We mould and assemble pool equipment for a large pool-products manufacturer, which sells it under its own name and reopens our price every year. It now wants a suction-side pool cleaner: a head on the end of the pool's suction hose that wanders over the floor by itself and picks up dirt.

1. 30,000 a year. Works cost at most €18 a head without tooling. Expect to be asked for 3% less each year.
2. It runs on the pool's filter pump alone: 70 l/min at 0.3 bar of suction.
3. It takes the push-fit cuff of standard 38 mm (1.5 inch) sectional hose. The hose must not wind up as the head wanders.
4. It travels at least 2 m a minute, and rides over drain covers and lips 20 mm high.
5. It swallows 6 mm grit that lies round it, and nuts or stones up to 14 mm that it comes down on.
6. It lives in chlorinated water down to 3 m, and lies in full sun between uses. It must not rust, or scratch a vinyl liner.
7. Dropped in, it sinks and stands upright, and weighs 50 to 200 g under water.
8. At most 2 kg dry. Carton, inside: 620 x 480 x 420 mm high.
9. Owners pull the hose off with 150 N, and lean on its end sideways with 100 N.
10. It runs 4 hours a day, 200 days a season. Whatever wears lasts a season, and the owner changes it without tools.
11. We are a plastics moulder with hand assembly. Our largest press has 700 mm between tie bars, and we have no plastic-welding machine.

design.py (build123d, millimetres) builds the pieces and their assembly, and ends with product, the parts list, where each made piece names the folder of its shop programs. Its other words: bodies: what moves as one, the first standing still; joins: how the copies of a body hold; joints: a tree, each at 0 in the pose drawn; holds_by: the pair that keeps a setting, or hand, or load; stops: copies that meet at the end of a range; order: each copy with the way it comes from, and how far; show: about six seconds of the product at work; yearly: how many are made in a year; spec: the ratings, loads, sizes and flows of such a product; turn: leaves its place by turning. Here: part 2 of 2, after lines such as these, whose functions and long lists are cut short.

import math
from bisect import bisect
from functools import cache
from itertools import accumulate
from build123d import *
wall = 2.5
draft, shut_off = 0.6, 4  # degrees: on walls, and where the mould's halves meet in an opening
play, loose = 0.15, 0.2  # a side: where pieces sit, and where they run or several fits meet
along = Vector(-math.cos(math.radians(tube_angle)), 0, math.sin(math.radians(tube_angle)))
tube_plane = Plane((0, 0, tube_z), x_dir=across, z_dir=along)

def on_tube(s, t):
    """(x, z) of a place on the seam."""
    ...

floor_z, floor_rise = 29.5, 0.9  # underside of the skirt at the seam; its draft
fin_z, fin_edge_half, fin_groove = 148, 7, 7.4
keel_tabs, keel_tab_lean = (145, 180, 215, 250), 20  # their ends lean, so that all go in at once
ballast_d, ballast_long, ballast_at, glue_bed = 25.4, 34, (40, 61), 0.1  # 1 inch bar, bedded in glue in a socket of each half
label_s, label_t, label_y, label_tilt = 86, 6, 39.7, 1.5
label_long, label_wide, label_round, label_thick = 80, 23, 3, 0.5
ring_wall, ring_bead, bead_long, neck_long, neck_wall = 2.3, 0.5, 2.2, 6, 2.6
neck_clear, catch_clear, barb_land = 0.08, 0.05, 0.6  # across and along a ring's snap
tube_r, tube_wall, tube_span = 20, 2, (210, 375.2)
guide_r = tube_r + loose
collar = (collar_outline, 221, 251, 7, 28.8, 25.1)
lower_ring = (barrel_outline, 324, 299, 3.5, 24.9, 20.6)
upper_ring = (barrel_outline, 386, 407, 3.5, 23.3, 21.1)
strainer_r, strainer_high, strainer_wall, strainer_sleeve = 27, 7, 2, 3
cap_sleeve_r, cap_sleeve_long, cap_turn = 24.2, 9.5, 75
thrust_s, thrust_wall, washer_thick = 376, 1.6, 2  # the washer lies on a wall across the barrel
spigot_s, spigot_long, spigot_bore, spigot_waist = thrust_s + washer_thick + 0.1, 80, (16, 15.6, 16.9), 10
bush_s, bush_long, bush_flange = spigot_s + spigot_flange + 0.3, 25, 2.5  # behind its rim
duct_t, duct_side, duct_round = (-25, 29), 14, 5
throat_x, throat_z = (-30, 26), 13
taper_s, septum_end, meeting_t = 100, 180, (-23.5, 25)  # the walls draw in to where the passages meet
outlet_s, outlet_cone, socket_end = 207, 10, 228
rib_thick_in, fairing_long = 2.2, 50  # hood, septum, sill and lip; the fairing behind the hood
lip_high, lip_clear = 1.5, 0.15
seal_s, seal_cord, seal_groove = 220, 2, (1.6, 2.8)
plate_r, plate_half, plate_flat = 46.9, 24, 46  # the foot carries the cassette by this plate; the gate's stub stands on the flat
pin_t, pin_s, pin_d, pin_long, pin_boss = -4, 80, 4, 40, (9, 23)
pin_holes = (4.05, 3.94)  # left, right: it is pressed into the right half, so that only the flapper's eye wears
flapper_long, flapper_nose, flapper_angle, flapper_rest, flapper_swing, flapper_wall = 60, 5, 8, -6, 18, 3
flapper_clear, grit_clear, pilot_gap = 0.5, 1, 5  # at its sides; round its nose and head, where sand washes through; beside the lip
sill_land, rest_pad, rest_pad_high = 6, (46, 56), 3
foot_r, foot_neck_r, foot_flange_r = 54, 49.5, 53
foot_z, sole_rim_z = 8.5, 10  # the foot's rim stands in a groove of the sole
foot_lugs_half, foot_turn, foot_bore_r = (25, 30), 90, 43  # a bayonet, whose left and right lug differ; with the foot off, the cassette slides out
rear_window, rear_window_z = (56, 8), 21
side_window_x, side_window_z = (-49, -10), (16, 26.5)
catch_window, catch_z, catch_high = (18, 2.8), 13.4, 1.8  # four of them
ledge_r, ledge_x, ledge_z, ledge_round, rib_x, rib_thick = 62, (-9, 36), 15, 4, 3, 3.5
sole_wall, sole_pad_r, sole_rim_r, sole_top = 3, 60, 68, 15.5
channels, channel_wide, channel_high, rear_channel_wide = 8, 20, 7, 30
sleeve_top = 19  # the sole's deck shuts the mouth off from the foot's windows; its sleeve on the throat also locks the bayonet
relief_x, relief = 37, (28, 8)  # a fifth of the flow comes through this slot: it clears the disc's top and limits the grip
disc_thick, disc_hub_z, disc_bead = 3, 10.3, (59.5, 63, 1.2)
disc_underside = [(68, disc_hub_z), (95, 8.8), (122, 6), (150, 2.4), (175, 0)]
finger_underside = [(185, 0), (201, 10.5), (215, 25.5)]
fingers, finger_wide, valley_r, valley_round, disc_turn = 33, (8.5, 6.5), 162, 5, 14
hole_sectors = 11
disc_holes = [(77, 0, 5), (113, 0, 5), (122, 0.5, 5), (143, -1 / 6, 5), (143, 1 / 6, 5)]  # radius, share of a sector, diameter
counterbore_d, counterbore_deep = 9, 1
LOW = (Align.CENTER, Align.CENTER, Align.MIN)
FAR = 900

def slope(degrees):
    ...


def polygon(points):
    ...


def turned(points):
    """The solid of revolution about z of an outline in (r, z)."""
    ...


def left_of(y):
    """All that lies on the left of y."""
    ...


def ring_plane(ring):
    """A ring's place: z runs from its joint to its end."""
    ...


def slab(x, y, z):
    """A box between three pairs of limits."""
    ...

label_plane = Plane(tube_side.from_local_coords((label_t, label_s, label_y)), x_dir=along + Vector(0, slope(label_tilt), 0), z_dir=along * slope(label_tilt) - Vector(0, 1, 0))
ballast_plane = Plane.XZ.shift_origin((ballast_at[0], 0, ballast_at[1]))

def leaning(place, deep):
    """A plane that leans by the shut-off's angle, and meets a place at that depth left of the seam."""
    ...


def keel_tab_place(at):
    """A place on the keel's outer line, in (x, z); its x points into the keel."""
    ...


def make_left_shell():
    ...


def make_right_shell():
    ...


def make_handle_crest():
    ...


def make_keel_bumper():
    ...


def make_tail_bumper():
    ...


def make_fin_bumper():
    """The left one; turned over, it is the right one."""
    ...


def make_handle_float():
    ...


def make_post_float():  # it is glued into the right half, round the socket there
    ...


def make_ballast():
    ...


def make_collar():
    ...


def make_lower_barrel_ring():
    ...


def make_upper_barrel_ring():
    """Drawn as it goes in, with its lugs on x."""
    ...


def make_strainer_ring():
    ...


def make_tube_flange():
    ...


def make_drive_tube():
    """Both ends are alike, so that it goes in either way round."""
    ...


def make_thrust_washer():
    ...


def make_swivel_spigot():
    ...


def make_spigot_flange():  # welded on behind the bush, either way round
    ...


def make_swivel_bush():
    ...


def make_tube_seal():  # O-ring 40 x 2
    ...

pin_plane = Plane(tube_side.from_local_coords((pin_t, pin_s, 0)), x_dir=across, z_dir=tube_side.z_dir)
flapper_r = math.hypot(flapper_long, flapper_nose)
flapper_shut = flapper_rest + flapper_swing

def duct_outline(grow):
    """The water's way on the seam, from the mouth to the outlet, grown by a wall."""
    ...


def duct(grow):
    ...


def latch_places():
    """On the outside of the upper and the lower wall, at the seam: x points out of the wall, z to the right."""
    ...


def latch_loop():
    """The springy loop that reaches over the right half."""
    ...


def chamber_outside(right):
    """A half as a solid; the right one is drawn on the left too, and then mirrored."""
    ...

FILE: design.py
def tube_socket():
    """The outlet, the drive tube's seat and the groove of its seal."""
    bore, groove, below, above = tube_r - tube_wall, tube_r + seal_groove[0], seal_s - seal_groove[1] / 2, seal_s + seal_groove[1] / 2
    seat = [(duct_side - 1, outlet_s - outlet_cone), (bore, outlet_s - 1), (bore, tube_span[0]), (guide_r, tube_span[0]), (guide_r, below), (groove, below), (groove, above), (guide_r, above)]
    lead_in = [(guide_r, socket_end - 2), (guide_r + 1.2, socket_end), (guide_r + 1.2, socket_end + 5)]
    socket = tube_plane * turned([(0, outlet_s - outlet_cone), *seat, *lead_in, (0, socket_end + 5)])
    return socket.solid().split(leaning(tube_plane.offset(socket_end + 0.2), guide_r + 1), Keep.BOTTOM)


def chamber_ribs():
    """What stands in the water's way, about the pin: the sill, the pilot's lip, and the hood with the septum behind it."""
    thick, hood, far = rib_thick_in, flapper_nose + grit_clear + rib_thick_in, 22
    corner = flapper_angle + math.degrees(math.atan(flapper_nose / flapper_long))
    with BuildPart() as part:
        with BuildSketch():
            face, land = flapper_nose + 0.02, sill_land - flapper_long
            add(polygon([(face, land), (face + thick, land), (face + thick, thick - flapper_long), (face + far, thick - flapper_long), (face + far, -flapper_long), (face, -flapper_long)]), rotation=flapper_shut + flapper_angle)
            with Locations(Rot(Z=flapper_shut - corner - math.degrees(pilot_gap / flapper_r)) * Pos(0, -flapper_r - grit_clear)):
                Rectangle(far, thick, align=(Align.MAX, Align.MAX))
        extrude(amount=duct_side + 1, taper=-draft)
        with BuildSketch():
            add(polygon([(-hood, 0), (hood, 0), (hood, 2), (thick - hood, fairing_long), (thick - hood, septum_end - pin_s), (-hood, septum_end - pin_s)]))
        extrude(amount=duct_side + 1, taper=-draft)
        with BuildSketch() as cored:
            add(polygon([(thick - hood, hood), (hood - 2 * thick, hood), (thick - hood, fairing_long - 4 * thick)]))
            fillet(cored.vertices(), 1.2)
            Circle(flapper_nose + grit_clear)
        extrude(amount=duct_side + 1, taper=draft, mode=Mode.SUBTRACT)
        low = duct_side - rest_pad_high
        with BuildSketch(Plane.XY.offset(low)):  # the pad that the open flapper rests on
            with Locations(Rot(Z=flapper_rest - flapper_angle) * Pos(low * slope(draft) - face, -rest_pad[0])):
                Rectangle(far / 2, rest_pad[1] - rest_pad[0], align=(Align.MAX, Align.MAX))
        extrude(amount=rest_pad_high + 1, taper=-draft)
    return [pin_plane * rib for rib in part.solids()]


@cache
def chamber_room(right):
    """The hollow of a half: the main and the pilot passage, which meet at the outlet, and the pin's hole."""
    hole, deep = pin_holes[right] / 2, pin_long / 2 + (0 if right else 0.5)
    with BuildPart() as part:
        add(duct(0))
        add(tube_socket())
        add(left_of(0), mode=Mode.INTERSECT)
        add(chamber_ribs(), mode=Mode.SUBTRACT)
        add(pin_plane * turned([(0, duct_side - 1), (hole + 0.4, duct_side - 1), (hole + 0.4, duct_side), (hole, duct_side + 0.4), (hole, deep), (0, deep)]))
    return part.solids()


def chamber_lip(clear):
    """The step along both walls that sets the halves to each other."""
    with BuildPart() as part:
        with BuildSketch(Plane.XZ):
            add(duct_outline(wall / 2 - 0.1 + clear))
            add(duct_outline(-clear), mode=Mode.SUBTRACT)
            add(polygon([(-FAR, throat_z + 3 - clear), (FAR, throat_z + 3 - clear), on_tube(septum_end + clear, FAR / 3), on_tube(septum_end + clear, -FAR / 9)]), mode=Mode.INTERSECT)
        extrude(amount=lip_high + clear if clear else -lip_high)
    return part.solids()


def latch_loops():
    return [place * latch_loop() for place in latch_places()]


@cache
def make_left_valve_chamber():
    with BuildPart() as part:
        add(chamber_outside(False))
        add(chamber_room(False), mode=Mode.SUBTRACT)
        add([*chamber_lip(0), *latch_loops()])
    return part.part


@cache
def make_right_valve_chamber():
    with BuildPart() as part:
        add(chamber_outside(True))
        add(chamber_room(True), mode=Mode.SUBTRACT)
        add(chamber_lip(lip_clear), mode=Mode.SUBTRACT)
        mirror(about=Plane.XZ, mode=Mode.REPLACE)
    return part.part


@cache
def make_flapper():
    """A wedge that turns about z by its narrow end. It slides onto the pin, either way round, while the cassette lies open."""
    half, bore = duct_side - flapper_clear, pin_d / 2 + play
    touch, corner = (Vector(flapper_nose, y).rotate(Axis.Z, flapper_angle) for y in (0, -flapper_long))
    with BuildPart() as part:
        with BuildSketch() as outline:
            with BuildLine():
                nose = ThreePointArc(touch, (0, flapper_nose), (-touch.X, touch.Y))
                head = ThreePointArc(corner, (0, -flapper_r), (-corner.X, corner.Y))
                Line(nose @ 0, head @ 0)
                Line(nose @ 1, head @ 1)
            make_face()
            fillet(outline.vertices().filter_by(lambda v: v.Y < -flapper_long / 2), 1.5)
        extrude(amount=half, taper=draft)
        with BuildSketch(Plane.XY.offset(flapper_wall / 2)) as hollow:
            flank = [Vector(flapper_nose - flapper_wall - 0.3, y).rotate(Axis.Z, flapper_angle) for y in (-flapper_nose - 0.5, flapper_wall - flapper_long)]
            add(polygon([*flank, (0, flapper_wall + 0.2 - flapper_r), *[(-p.X, p.Y) for p in flank[::-1]]]))
            fillet(hollow.vertices(), 1.5)
        extrude(amount=half, taper=-1, mode=Mode.SUBTRACT)
        add(turned([(0, 0), (bore, 0), (bore, half - 0.4), (bore + 0.4, half), (0, half)]), mode=Mode.SUBTRACT)
        mirror(about=Plane.XY)
    return part.part


@cache
def make_pivot_pin():  # ISO 2338
    with BuildPart() as part:
        Cylinder(pin_d / 2, pin_long, align=LOW)
        chamfer(part.edges().filter_by(GeomType.CIRCLE), 0.4)
    return part.part


# ---------------------------------------------------------------- foot, sole and disc
foot_top = floor_z - loose
foot_flange_z = floor_z + wall + foot_flange_r * slope(floor_rise) + loose


def foot_rooms():
    """The hollow under the foot's roof, and the one above it with the roof's bore; the shell floods and drains there, beside the cassette's plate."""
    inner, neck_r = foot_r - wall, plate_r + loose
    below = turned([(0, foot_z), (inner + 0.5, foot_z), (inner, foot_z + 0.8), (inner - 0.2, foot_top - wall), (0, foot_top - wall)])
    roof = [(0, foot_top - wall), (foot_bore_r, foot_top - wall), (foot_bore_r + 0.05, foot_top), (neck_r, foot_top)]
    return below, turned([*roof, (neck_r + 0.03, foot_top + 2), (neck_r + 0.5, foot_top + 2.6), (neck_r + 0.55, foot_flange_z + wall), (0, foot_flange_z + wall)])


@cache
def make_foot():
    with BuildPart() as part:
        add(turned([(0, foot_z), (foot_r - 0.5, foot_z), (foot_r, foot_z + 0.5), (foot_r, foot_top), (foot_neck_r, foot_top), (foot_neck_r, floor_z + wall), (0, floor_z + wall)]))
        with BuildPart():  # the bayonet's lugs
            add(turned([(0, floor_z), (foot_neck_r, floor_z), (foot_neck_r, foot_flange_z), (foot_flange_r, foot_flange_z), (foot_flange_r, foot_flange_z + wall - 0.6), (foot_flange_r - 0.6, foot_flange_z + wall), (0, foot_flange_z + wall)]))
            left_half, right_half = foot_lugs_half
            add(slab((-left_half, left_half), (-FAR, 0), (0, FAR)) + slab((-right_half, right_half), (0, FAR), (0, FAR)), mode=Mode.INTERSECT)
        with BuildPart():  # the ledges that keep the disc down, and their ribs
            add(turned([(foot_r - 1, ledge_z), (ledge_r + 1, ledge_z + 0.3), (ledge_r + 1, ledge_z + wall - 0.3), (foot_r - 1, ledge_z + wall)]))
            with BuildSketch() as ledges:
                add(polygon([(ledge_x[0] - 1, 0), (ledge_x[0], -ledge_r), (ledge_x[1] - 1, -ledge_r), (ledge_x[1] + 2, 0), (ledge_x[1] - 1, ledge_r), (ledge_x[0], ledge_r)]))
                Circle(ledge_r, mode=Mode.INTERSECT)
                fillet(ledges.vertices().filter_by(lambda v: abs(v.Y) > 1), ledge_round)
            extrude(amount=foot_top, mode=Mode.INTERSECT)
            with BuildSketch(Plane.XY.offset(ledge_z + 1)):
                with Locations((rib_x, 0)):
                    add(polygon([(x * (rib_thick / 2 - 0.15 * bool(y)), y * (ledge_r - 0.6)) for x, y in ((-1, 0), (-1, -1), (1, -1), (1, 0), (1, 1), (-1, 1))]))
            extrude(amount=foot_top - ledge_z - 1)
        add(foot_rooms(), mode=Mode.SUBTRACT)
        with BuildSketch(Plane.XZ):
            with Locations((sum(side_window_x) / 2, sum(side_window_z) / 2)):
                SlotOverall(side_window_x[1] - side_window_x[0], side_window_z[1] - side_window_z[0])
        extrude(amount=ledge_r, both=True, mode=Mode.SUBTRACT)
        with BuildSketch(Plane.YZ):
            with Locations((0, rear_window_z)):
                RectangleRounded(*rear_window, 2.5)
        extrude(amount=ledge_r, mode=Mode.SUBTRACT)
        for side in (Plane.YZ, Plane.XZ):
            with BuildSketch(side):
                with Locations((0, catch_z)):
                    Rectangle(*catch_window)
            extrude(amount=ledge_r, both=True, mode=Mode.SUBTRACT)
    return part.part


sole_spigot_r = foot_r - wall - 0.25
catch_low = catch_z - catch_window[1] / 2 + catch_clear


def sole_channels(grow=0.0):
    """The water's ways under the sole; grown, they take in their walls."""
    with BuildPart() as part:
        for k in range(channels):
            half, way = (channel_wide if k else rear_channel_wide) / 2 + grow, Vector(1, 0, 0).rotate(Axis.Z, 360 * k / channels)
            high = sole_top if grow else channel_high
            with BuildSketch(Plane(way * (sole_spigot_r - 8), x_dir=Vector(0, 0, 1).cross(way), z_dir=way)):
                add(polygon([(-half - 1, 0), (half + 1, 0), (half + 1 - high / channel_high, high), (high / channel_high - half - 1, high)]))
            extrude(amount=30)
    return part.solids()


def sole_trough():
    """The pockets that core the sole's pads from above, and the groove for the foot."""
    with BuildPart() as part:
        add(turned([(sole_spigot_r + 0.2, sole_wall), (sole_pad_r - 1.2, sole_wall), (sole_rim_r - sole_wall - 0.6, sole_rim_z), (sole_spigot_r, sole_rim_z), (sole_spigot_r + 0.1, foot_z)]))
        add(sole_channels(sole_wall), mode=Mode.SUBTRACT)
        add(turned([(sole_spigot_r + 0.1, foot_z), (foot_r + 3 * loose, foot_z), (foot_r + 4 * loose, sole_rim_z), (sole_spigot_r, sole_rim_z)]))
    return part.part


def sole_mouth():
    bore = sole_spigot_r - sole_wall
    return turned([(0, 0), (bore + 1.5, 0), (bore + 0.2, 1.5), (bore, throat_z - 1), (bore - 1, throat_z), (0, throat_z)])


@cache
def make_sole():
    throat = (throat_x[1] - throat_x[0] + 2 * (wall + play), 2 * (duct_side + wall + play))
    deck = Plane((sum(throat_x) / 2, 0, throat_z))
    with BuildPart() as part:
        add(turned([(0, 0), (sole_pad_r, 0), (sole_rim_r, sole_rim_z - 2.5), (sole_rim_r, sole_rim_z), (sole_spigot_r, sole_rim_z), (sole_spigot_r, sole_top - 0.6), (sole_spigot_r - 0.6, sole_top), (0, sole_top)]))
        with BuildSketch(deck):
            RectangleRounded(throat[0] + 2 * wall, throat[1] + 2 * wall, duct_round + wall)
        extrude(amount=sleeve_top - throat_z, taper=2)
        with BuildSketch(deck):
            RectangleRounded(*throat, duct_round - 0.5)
        extrude(amount=sleeve_top - throat_z, taper=-shut_off, mode=Mode.SUBTRACT)
        with BuildSketch(Plane.XY.offset(throat_z)):
            with Locations((relief_x, 0)):
                SlotOverall(*relief, rotation=90)
        extrude(amount=sole_top - throat_z, mode=Mode.SUBTRACT)
        add([sole_mouth(), sole_trough(), *sole_channels()], mode=Mode.SUBTRACT)
        with BuildPart():  # four barbs for the foot's catch windows, backed by the deck; a fingertip frees the rear one, and the sole then peels out
            add(turned([(sole_spigot_r - 1, catch_low), (sole_spigot_r + catch_high, catch_low), (sole_spigot_r + catch_high, catch_low + 0.7), (sole_spigot_r - 0.2, catch_low + 2.6), (sole_spigot_r - 1, catch_low + 2.6)]))
            with BuildSketch():
                for turn in (0, 90):
                    Rectangle(2 * sole_rim_r, catch_window[0] - 4 * loose, rotation=turn)
            extrude(amount=sole_top, mode=Mode.INTERSECT)
    return part.part


def disc_line(lift):
    """The disc's underside from its bore out past the finger tips, or with lift its top."""
    root, middle, tip = (Vector(r, z) for r, z in finger_underside)
    finger = Edge.make_three_point_arc(root, middle, tip).trim(0, 1)
    up = Vector(0, lift)
    arc = [root + Vector(-lift / 4, lift), *(finger @ u + (finger % u).rotate(Axis.Z, 90) * lift for u in (0.5, 1))]
    sag = Edge.make_spline([Vector(*p) + up for p in disc_underside], [Vector(1, 0), Vector(1, 0)])
    return [Edge.make_line(Vector(foot_r + 0.3, disc_hub_z) + up, sag @ 0), sag, Edge.make_line(sag @ 1, arc[0]), Edge.make_three_point_arc(*arc)]


def disc_height(r):
    sag = disc_line(disc_thick)[1]
    return min((sag @ (k / 200) for k in range(201)), key=lambda p: abs(p.X - r)).Y


@cache
def make_disc():
    under, top = disc_line(0), disc_line(disc_thick)
    root_r, tip_r = finger_underside[0][0] - 1, finger_underside[-1][0] - 0.3
    with BuildPart() as part:
        with BuildSketch(Plane.XZ):
            with BuildLine():
                add([*under, *top])
                Line(under[0] @ 0, top[0] @ 0)
                Line(under[-1] @ 1, top[-1] @ 1)
            make_face()
            inner, outer, high = disc_bead
            add(polygon([(inner, disc_hub_z + 1), (outer, disc_hub_z + 1), (outer, disc_hub_z + disc_thick), (outer - 1, disc_hub_z + disc_thick + high), (inner + 1, disc_hub_z + disc_thick + high), (inner, disc_hub_z + disc_thick)]))
        revolve(axis=Axis.Z)
        with BuildSketch(Plane.XY.offset(-1)) as star:
            valley = Vector(valley_r, 0).rotate(Axis.Z, 180 / fingers)
            tooth = [Vector(root_r, -finger_wide[0] / 2), Vector(tip_r, -finger_wide[1] / 2), Vector(tip_r, finger_wide[1] / 2), Vector(root_r, finger_wide[0] / 2), valley]
            add(polygon([p.rotate(Axis.Z, 360 * (k + 0.5) / fingers) for k in range(fingers) for p in tooth]))
            fillet(star.vertices().filter_by(lambda v: math.hypot(v.X, v.Y) < valley_r + 1), valley_round)
            fillet(star.vertices().filter_by(lambda v: math.hypot(v.X, v.Y) > tip_r - 1), 2.5)
            for r, share, d in disc_holes:
                with PolarLocations(r, hole_sectors, share * 360 / hole_sectors + 360 / fingers / 2):
                    Circle(d / 2, mode=Mode.SUBTRACT)
        extrude(amount=40, mode=Mode.INTERSECT)
        with BuildSketch(Plane.XY.offset(disc_height(disc_holes[0][0]) - counterbore_deep)):
            with PolarLocations(disc_holes[0][0], hole_sectors, 360 / fingers / 2):
                Circle(counterbore_d / 2)
        extrude(amount=2 * counterbore_deep, mode=Mode.SUBTRACT)
    return part.part


@cache
def make_label_plate():
    with BuildPart() as part:
        with BuildSketch():
            RectangleRounded(label_long, label_wide, label_round)
        extrude(amount=label_thick)
    return part.part


if __name__ == "__main__":
    right_label = Plane(label_plane.origin - Vector(0, 2 * label_plane.origin.Y, 0), x_dir=along - Vector(0, slope(label_tilt), 0), z_dir=along * slope(label_tilt) + Vector(0, 1, 0))
    assembly = Compound(children=[
        Rotation(0, 0, disc_turn) * make_disc(),  # Disc-1
        Location() * make_sole(),  # Sole-1
        Location() * make_foot(),  # Foot-1
        Location() * make_left_shell(),  # Left shell-1
        Location() * make_right_shell(),  # Right shell-1
        Location() * make_handle_crest(),  # Handle crest-1
        Location() * make_keel_bumper(),  # Keel bumper-1
        Location() * make_tail_bumper(),  # Tail bumper-1
        *[Location((0, 0, fin_z), (turn, 0, 0)) * make_fin_bumper() for turn in (0, 180)],  # Fin bumper
        *[Location(land) * make_label_plate() for land in (label_plane, right_label)],  # Label plate
        Location() * make_handle_float(),  # Handle float-1
        Location() * make_post_float(),  # Post float-1
        Location(ballast_plane.offset(-ballast_long / 2)) * make_ballast(),  # Ballast-1
        Location() * make_left_valve_chamber(),  # Left valve chamber-1
        Location() * make_right_valve_chamber(),  # Right valve chamber-1
        Location(pin_plane.offset(-pin_long / 2)) * make_pivot_pin(),  # Pivot pin-1
        Location(pin_plane) * Rotation(0, 0, flapper_rest) * make_flapper(),  # Flapper-1
        Location(tube_plane.offset(seal_s)) * make_tube_seal(),  # Tube seal-1
        Location(tube_plane.offset(tube_span[0])) * make_drive_tube(),  # Drive tube-1
        Location(ring_plane(collar)) * make_collar(),  # Collar-1
        Location(tube_plane.offset(collar[2])) * make_strainer_ring(),  # Strainer ring-1
        Location(tube_plane.offset(collar[2] + strainer_high)) * make_tube_flange(),  # Tube flange-1
        Location(ring_plane(lower_ring)) * make_lower_barrel_ring(),  # Lower barrel ring-1
        Location(ring_plane(upper_ring)) * Rotation(0, 0, -cap_turn) * make_upper_barrel_ring(),  # Upper barrel ring-1
        Location(tube_plane.offset(thrust_s)) * make_thrust_washer(),  # Thrust washer-1
        Location(tube_plane.offset(spigot_s)) * make_swivel_spigot(),  # Swivel spigot-1
        Location(tube_plane.offset(spigot_s)) * make_spigot_flange(),  # Spigot flange-1
        Location(tube_plane.offset(bush_s)) * make_swivel_bush(),  # Swivel bush-1
    ])

blue, pale, smoke = "#2b72d2 plastic", "#a4b7ee plastic", "#4f7f88 clear"
rings = ["Collar-1", "Lower barrel ring-1", "Upper barrel ring-1"]
shells = ["Left shell-1", "Right shell-1"]
chambers = ["Left valve chamber-1", "Right valve chamber-1"]
up_tube, left, right, below = list(along), [0, -1, 0], [0, 1, 0], [0, 0, -1]
hose_end = list(tube_plane.offset(spigot_s + spigot_long - 3).origin)
mouth, floor_inlet = [0, 0, sole_rim_z], [sole_rim_r + 5, 0, channel_high / 2]
keel_out = Plane.XZ.from_local_coords(-keel_tab_place(sum(keel_tabs) / len(keel_tabs)).x_axis.direction)

product = {
    "name": "Suction pool cleaner with flapper drive",
    "yearly": 30000,
    # The TPU is a polyether grade, which bears water: 80 Shore A in the disc, 90 in the bumpers, 95 in the sole, 60 Shore D in the flapper. ASA, PP and PC are UV-stabilised.
    "pieces": {
        "Left shell": {"folder": "left_shell", "material": "ASA", "finish": blue},
        "Right shell": {"folder": "right_shell", "material": "ASA", "finish": blue},
        "Handle crest": {"folder": "handle_crest", "material": "TPU", "finish": pale},
        "Keel bumper": {"folder": "keel_bumper", "material": "TPU", "finish": pale},
        "Tail bumper": {"folder": "tail_bumper", "material": "TPU", "finish": pale},
        "Fin bumper": {"folder": "fin_bumper", "material": "TPU", "finish": pale},
        "Label plate": {"folder": "label_plate", "material": "PVC", "finish": "#0c9bc0 plastic"},
        "Handle float": {"folder": "handle_float", "material": "foam", "finish": "white plastic"},
        "Post float": {"folder": "post_float", "material": "foam", "finish": "white plastic"},
        "Ballast": {"folder": "ballast", "material": "stainless steel 316", "finish": "stainless steel"},
        "Left valve chamber": {"folder": "left_valve_chamber", "material": "ABS", "finish": "black plastic"},
        "Right valve chamber": {"folder": "right_valve_chamber", "material": "ABS", "finish": "black plastic"},
        "Flapper": {"folder": "flapper", "material": "TPU", "finish": "dark grey plastic"},
        "Pivot pin": {"bought": f"ISO2338 {pin_d}x{pin_long}", "material": "stainless steel 316"},
        "Tube seal": {"bought": f"ORING {2 * tube_r}x{seal_cord}", "material": "rubber EPDM"},
        "Drive tube": {"folder": "drive_tube", "material": "PC", "finish": smoke},
        "Tube flange": {"folder": "tube_flange", "material": "PC", "finish": smoke},
        "Collar": {"folder": "collar", "material": "ASA", "finish": blue},
        "Strainer ring": {"folder": "strainer_ring", "material": "ASA", "finish": pale},
        "Lower barrel ring": {"folder": "lower_barrel_ring", "material": "ASA", "finish": blue},
        "Upper barrel ring": {"folder": "upper_barrel_ring", "material": "ASA", "finish": blue},
        "Thrust washer": {"folder": "thrust_washer", "material": "acetal (POM)", "finish": "black plastic"},
        "Swivel bush": {"folder": "swivel_bush", "material": "acetal (POM)", "finish": "black plastic"},
        "Swivel spigot": {"folder": "swivel_spigot", "material": "PC", "finish": smoke},
        "Spigot flange": {"folder": "spigot_flange", "material": "PC", "finish": smoke},
        "Foot": {"folder": "foot", "material": "PP", "finish": blue},
        "Sole": {"folder": "sole", "material": "TPU", "finish": "black plastic"},
        "Disc": {"folder": "disc", "material": "TPU", "finish": pale},
    },
    "bodies": {
        "disc": ["Disc-1"],
        "head": [*shells, *rings, *chambers, "Sole-1", "Foot-1", "Handle crest-1", "Keel bumper-1", "Tail bumper-1", "Fin bumper-1", "Fin bumper-2", "Label plate-1", "Label plate-2", "Handle float-1", "Post float-1",
                 "Ballast-1", "Pivot pin-1", "Tube seal-1", "Drive tube-1", "Tube flange-1", "Strainer ring-1", "Thrust washer-1", "Swivel bush-1"],
        "flapper": ["Flapper-1"],
        "swivel": ["Swivel spigot-1", "Spigot flange-1"],
    },
    # The shell is welded for good, and holds nothing that wears. Sole, disc, foot, cassette, flapper, seal, tube, swivel and the rubbing bumpers come off by hand.
    "joins": [
        [*shells, "weld"],  # this one and the next two are solvent welds
        ["Strainer ring-1", "Collar-1", "weld"],
        ["Spigot flange-1", "Swivel spigot-1", "weld"],
        ["Tube flange-1", "Strainer ring-1", "glue"],
        *[["Ballast-1", shell, "glue"] for shell in shells],
        ["Post float-1", shells[1], "glue"],
        [*chambers, "snap"],
        ["Pivot pin-1", chambers[1], "press"],
        *[[ring, shell, "snap"] for ring in rings for shell in shells],  # collar and lower ring are trim, and carry nothing; on the upper ring it is the bayonet's detent
        *[[bumper, shell, "snap"] for bumper in ("Tail bumper-1", "Keel bumper-1") for shell in shells],
        *[[f"Fin bumper-{k}", shell, "snap"] for k, shell in enumerate(shells, 1)],
        *[[f"Label plate-{k}", shell, "glue"] for k, shell in enumerate(shells, 1)],
        ["Sole-1", "Foot-1", "snap"],
    ],
    # No axis has a motor: the pool's pump draws about 70 l/min through mouth, valve, tube and swivel, and that flow throws the flapper shut about 8 times a second.
    "joints": [
        {"name": "head on disc", "type": "hinge", "on": "disc", "moves": "head", "at": [0, 0, disc_hub_z + disc_thick / 2], "axis": [0, 0, 1]},
        {"name": "flapper", "type": "hinge", "on": "head", "moves": "flapper", "at": list(pin_plane.origin), "axis": left, "range": [0, flapper_swing], "holds_by": "load"},
        {"name": "hose swivel", "type": "hinge", "on": "head", "moves": "swivel", "at": list(tube_plane.offset(bush_s + bush_long / 2).origin), "axis": up_tube},
    ],
    "stops": [{"joint": "flapper", "at": angle, "between": ["Flapper-1", "Left valve chamber-1"]} for angle in (0, flapper_swing)],
    "order": [
        {"put": ["Right shell-1"]},
        {"put": ["Ballast-1", "Handle float-1", "Post float-1"], "from": left, "travel": 50},
        {"put": ["Handle crest-1"], "from": left, "travel": 30},
        {"put": ["Left shell-1"], "from": left, "travel": 80},
        {"group": "collar", "steps": [
            {"put": ["Collar-1"]},
            {"put": ["Strainer ring-1"], "from": up_tube, "travel": 10},
            {"put": ["Tube flange-1"], "from": up_tube, "travel": 10},
        ]},
        {"put": ["@collar"], "path": [list(along * (neck_long + 2)), [0, -90, 0]]},
        {"put": ["Lower barrel ring-1"], "path": [list(along * -(neck_long + 2)), [0, -90, 0]]},
        {"group": "cassette", "steps": [
            {"put": ["Right valve chamber-1"]},
            {"put": ["Pivot pin-1"], "from": left, "travel": 60},
            {"put": ["Flapper-1"], "from": left, "travel": 50},
            {"put": ["Tube seal-1"], "from": left, "travel": 50},
            {"put": ["Left valve chamber-1"], "from": left, "travel": 40},
        ]},
        {"put": ["@cassette"], "from": list(-along), "travel": 270},
        {"put": ["Foot-1"], "turn": {"at": [0, 0, 0], "axis": [0, 0, 1], "angle": -foot_turn}, "from": below, "travel": 30},
        {"put": ["Drive tube-1"], "from": up_tube, "travel": 185},
        {"put": ["Thrust washer-1"], "from": up_tube, "travel": 20},
        {"group": "swivel", "steps": [
            {"put": ["Swivel spigot-1"]},
            {"put": ["Swivel bush-1"], "from": list(-along), "travel": 50},
            {"put": ["Spigot flange-1"], "from": list(-along), "travel": 25},
        ]},
        {"put": ["@swivel"], "from": up_tube, "travel": 30},
        {"put": ["Upper barrel ring-1"], "turn": {"at": list(tube_plane.origin), "axis": up_tube, "angle": cap_turn}, "from": up_tube, "travel": 90},
        {"put": ["Keel bumper-1"], "from": list(keel_out), "travel": 30},
        {"put": ["Tail bumper-1"], "from": [-1, 0, 0], "travel": 50},
        {"put": ["Fin bumper-1"], "from": left, "travel": 40},
        {"put": ["Fin bumper-2"], "from": right, "travel": 40},
        {"put": ["Label plate-1"], "from": left, "travel": 20},
        {"put": ["Label plate-2"], "from": right, "travel": 20},
        {"put": ["Disc-1"], "from": below, "travel": 30},
        {"put": ["Sole-1"], "from": below, "travel": 30},
    ],
    "show": [{"move": {"flapper": flapper_swing * (k % 2), "head on disc": 7.5 * k, "hose swivel": -7.5 * k}, "seconds": 0.125, "steady": True} for k in range(1, 49)],
    "spec": {
        "grams": 1600,
        "use": "outdoor, wet",
        "depth_m": 3,
        # The 0.3 bar are a suction, below the pool's pressure
        "flows": [
            {"of": "water", "bar": 0.3, "in": floor_inlet, "out": hose_end, "open": {"flapper": 0}, "bore": channel_high - 0.5},  # dirt from the floor, under the sole
            {"of": "water", "bar": 0.3, "in": mouth, "out": hose_end, "open": {"flapper": 0}, "bore": 16},  # what the mouth hops over
            {"of": "water", "bar": 0.3, "in": mouth, "out": hose_end, "open": {"flapper": flapper_swing}, "bore": pilot_gap - 0.5},  # the pilot's jet
        ],
        # A hand pulls the hose off, and leans on it sideways.
        "loads": [{"on": "Swivel spigot-1", "newtons": 150, "way": up_tube}, {"on": "Swivel spigot-1", "newtons": 100, "way": left, "at": hose_end}],
    },
}
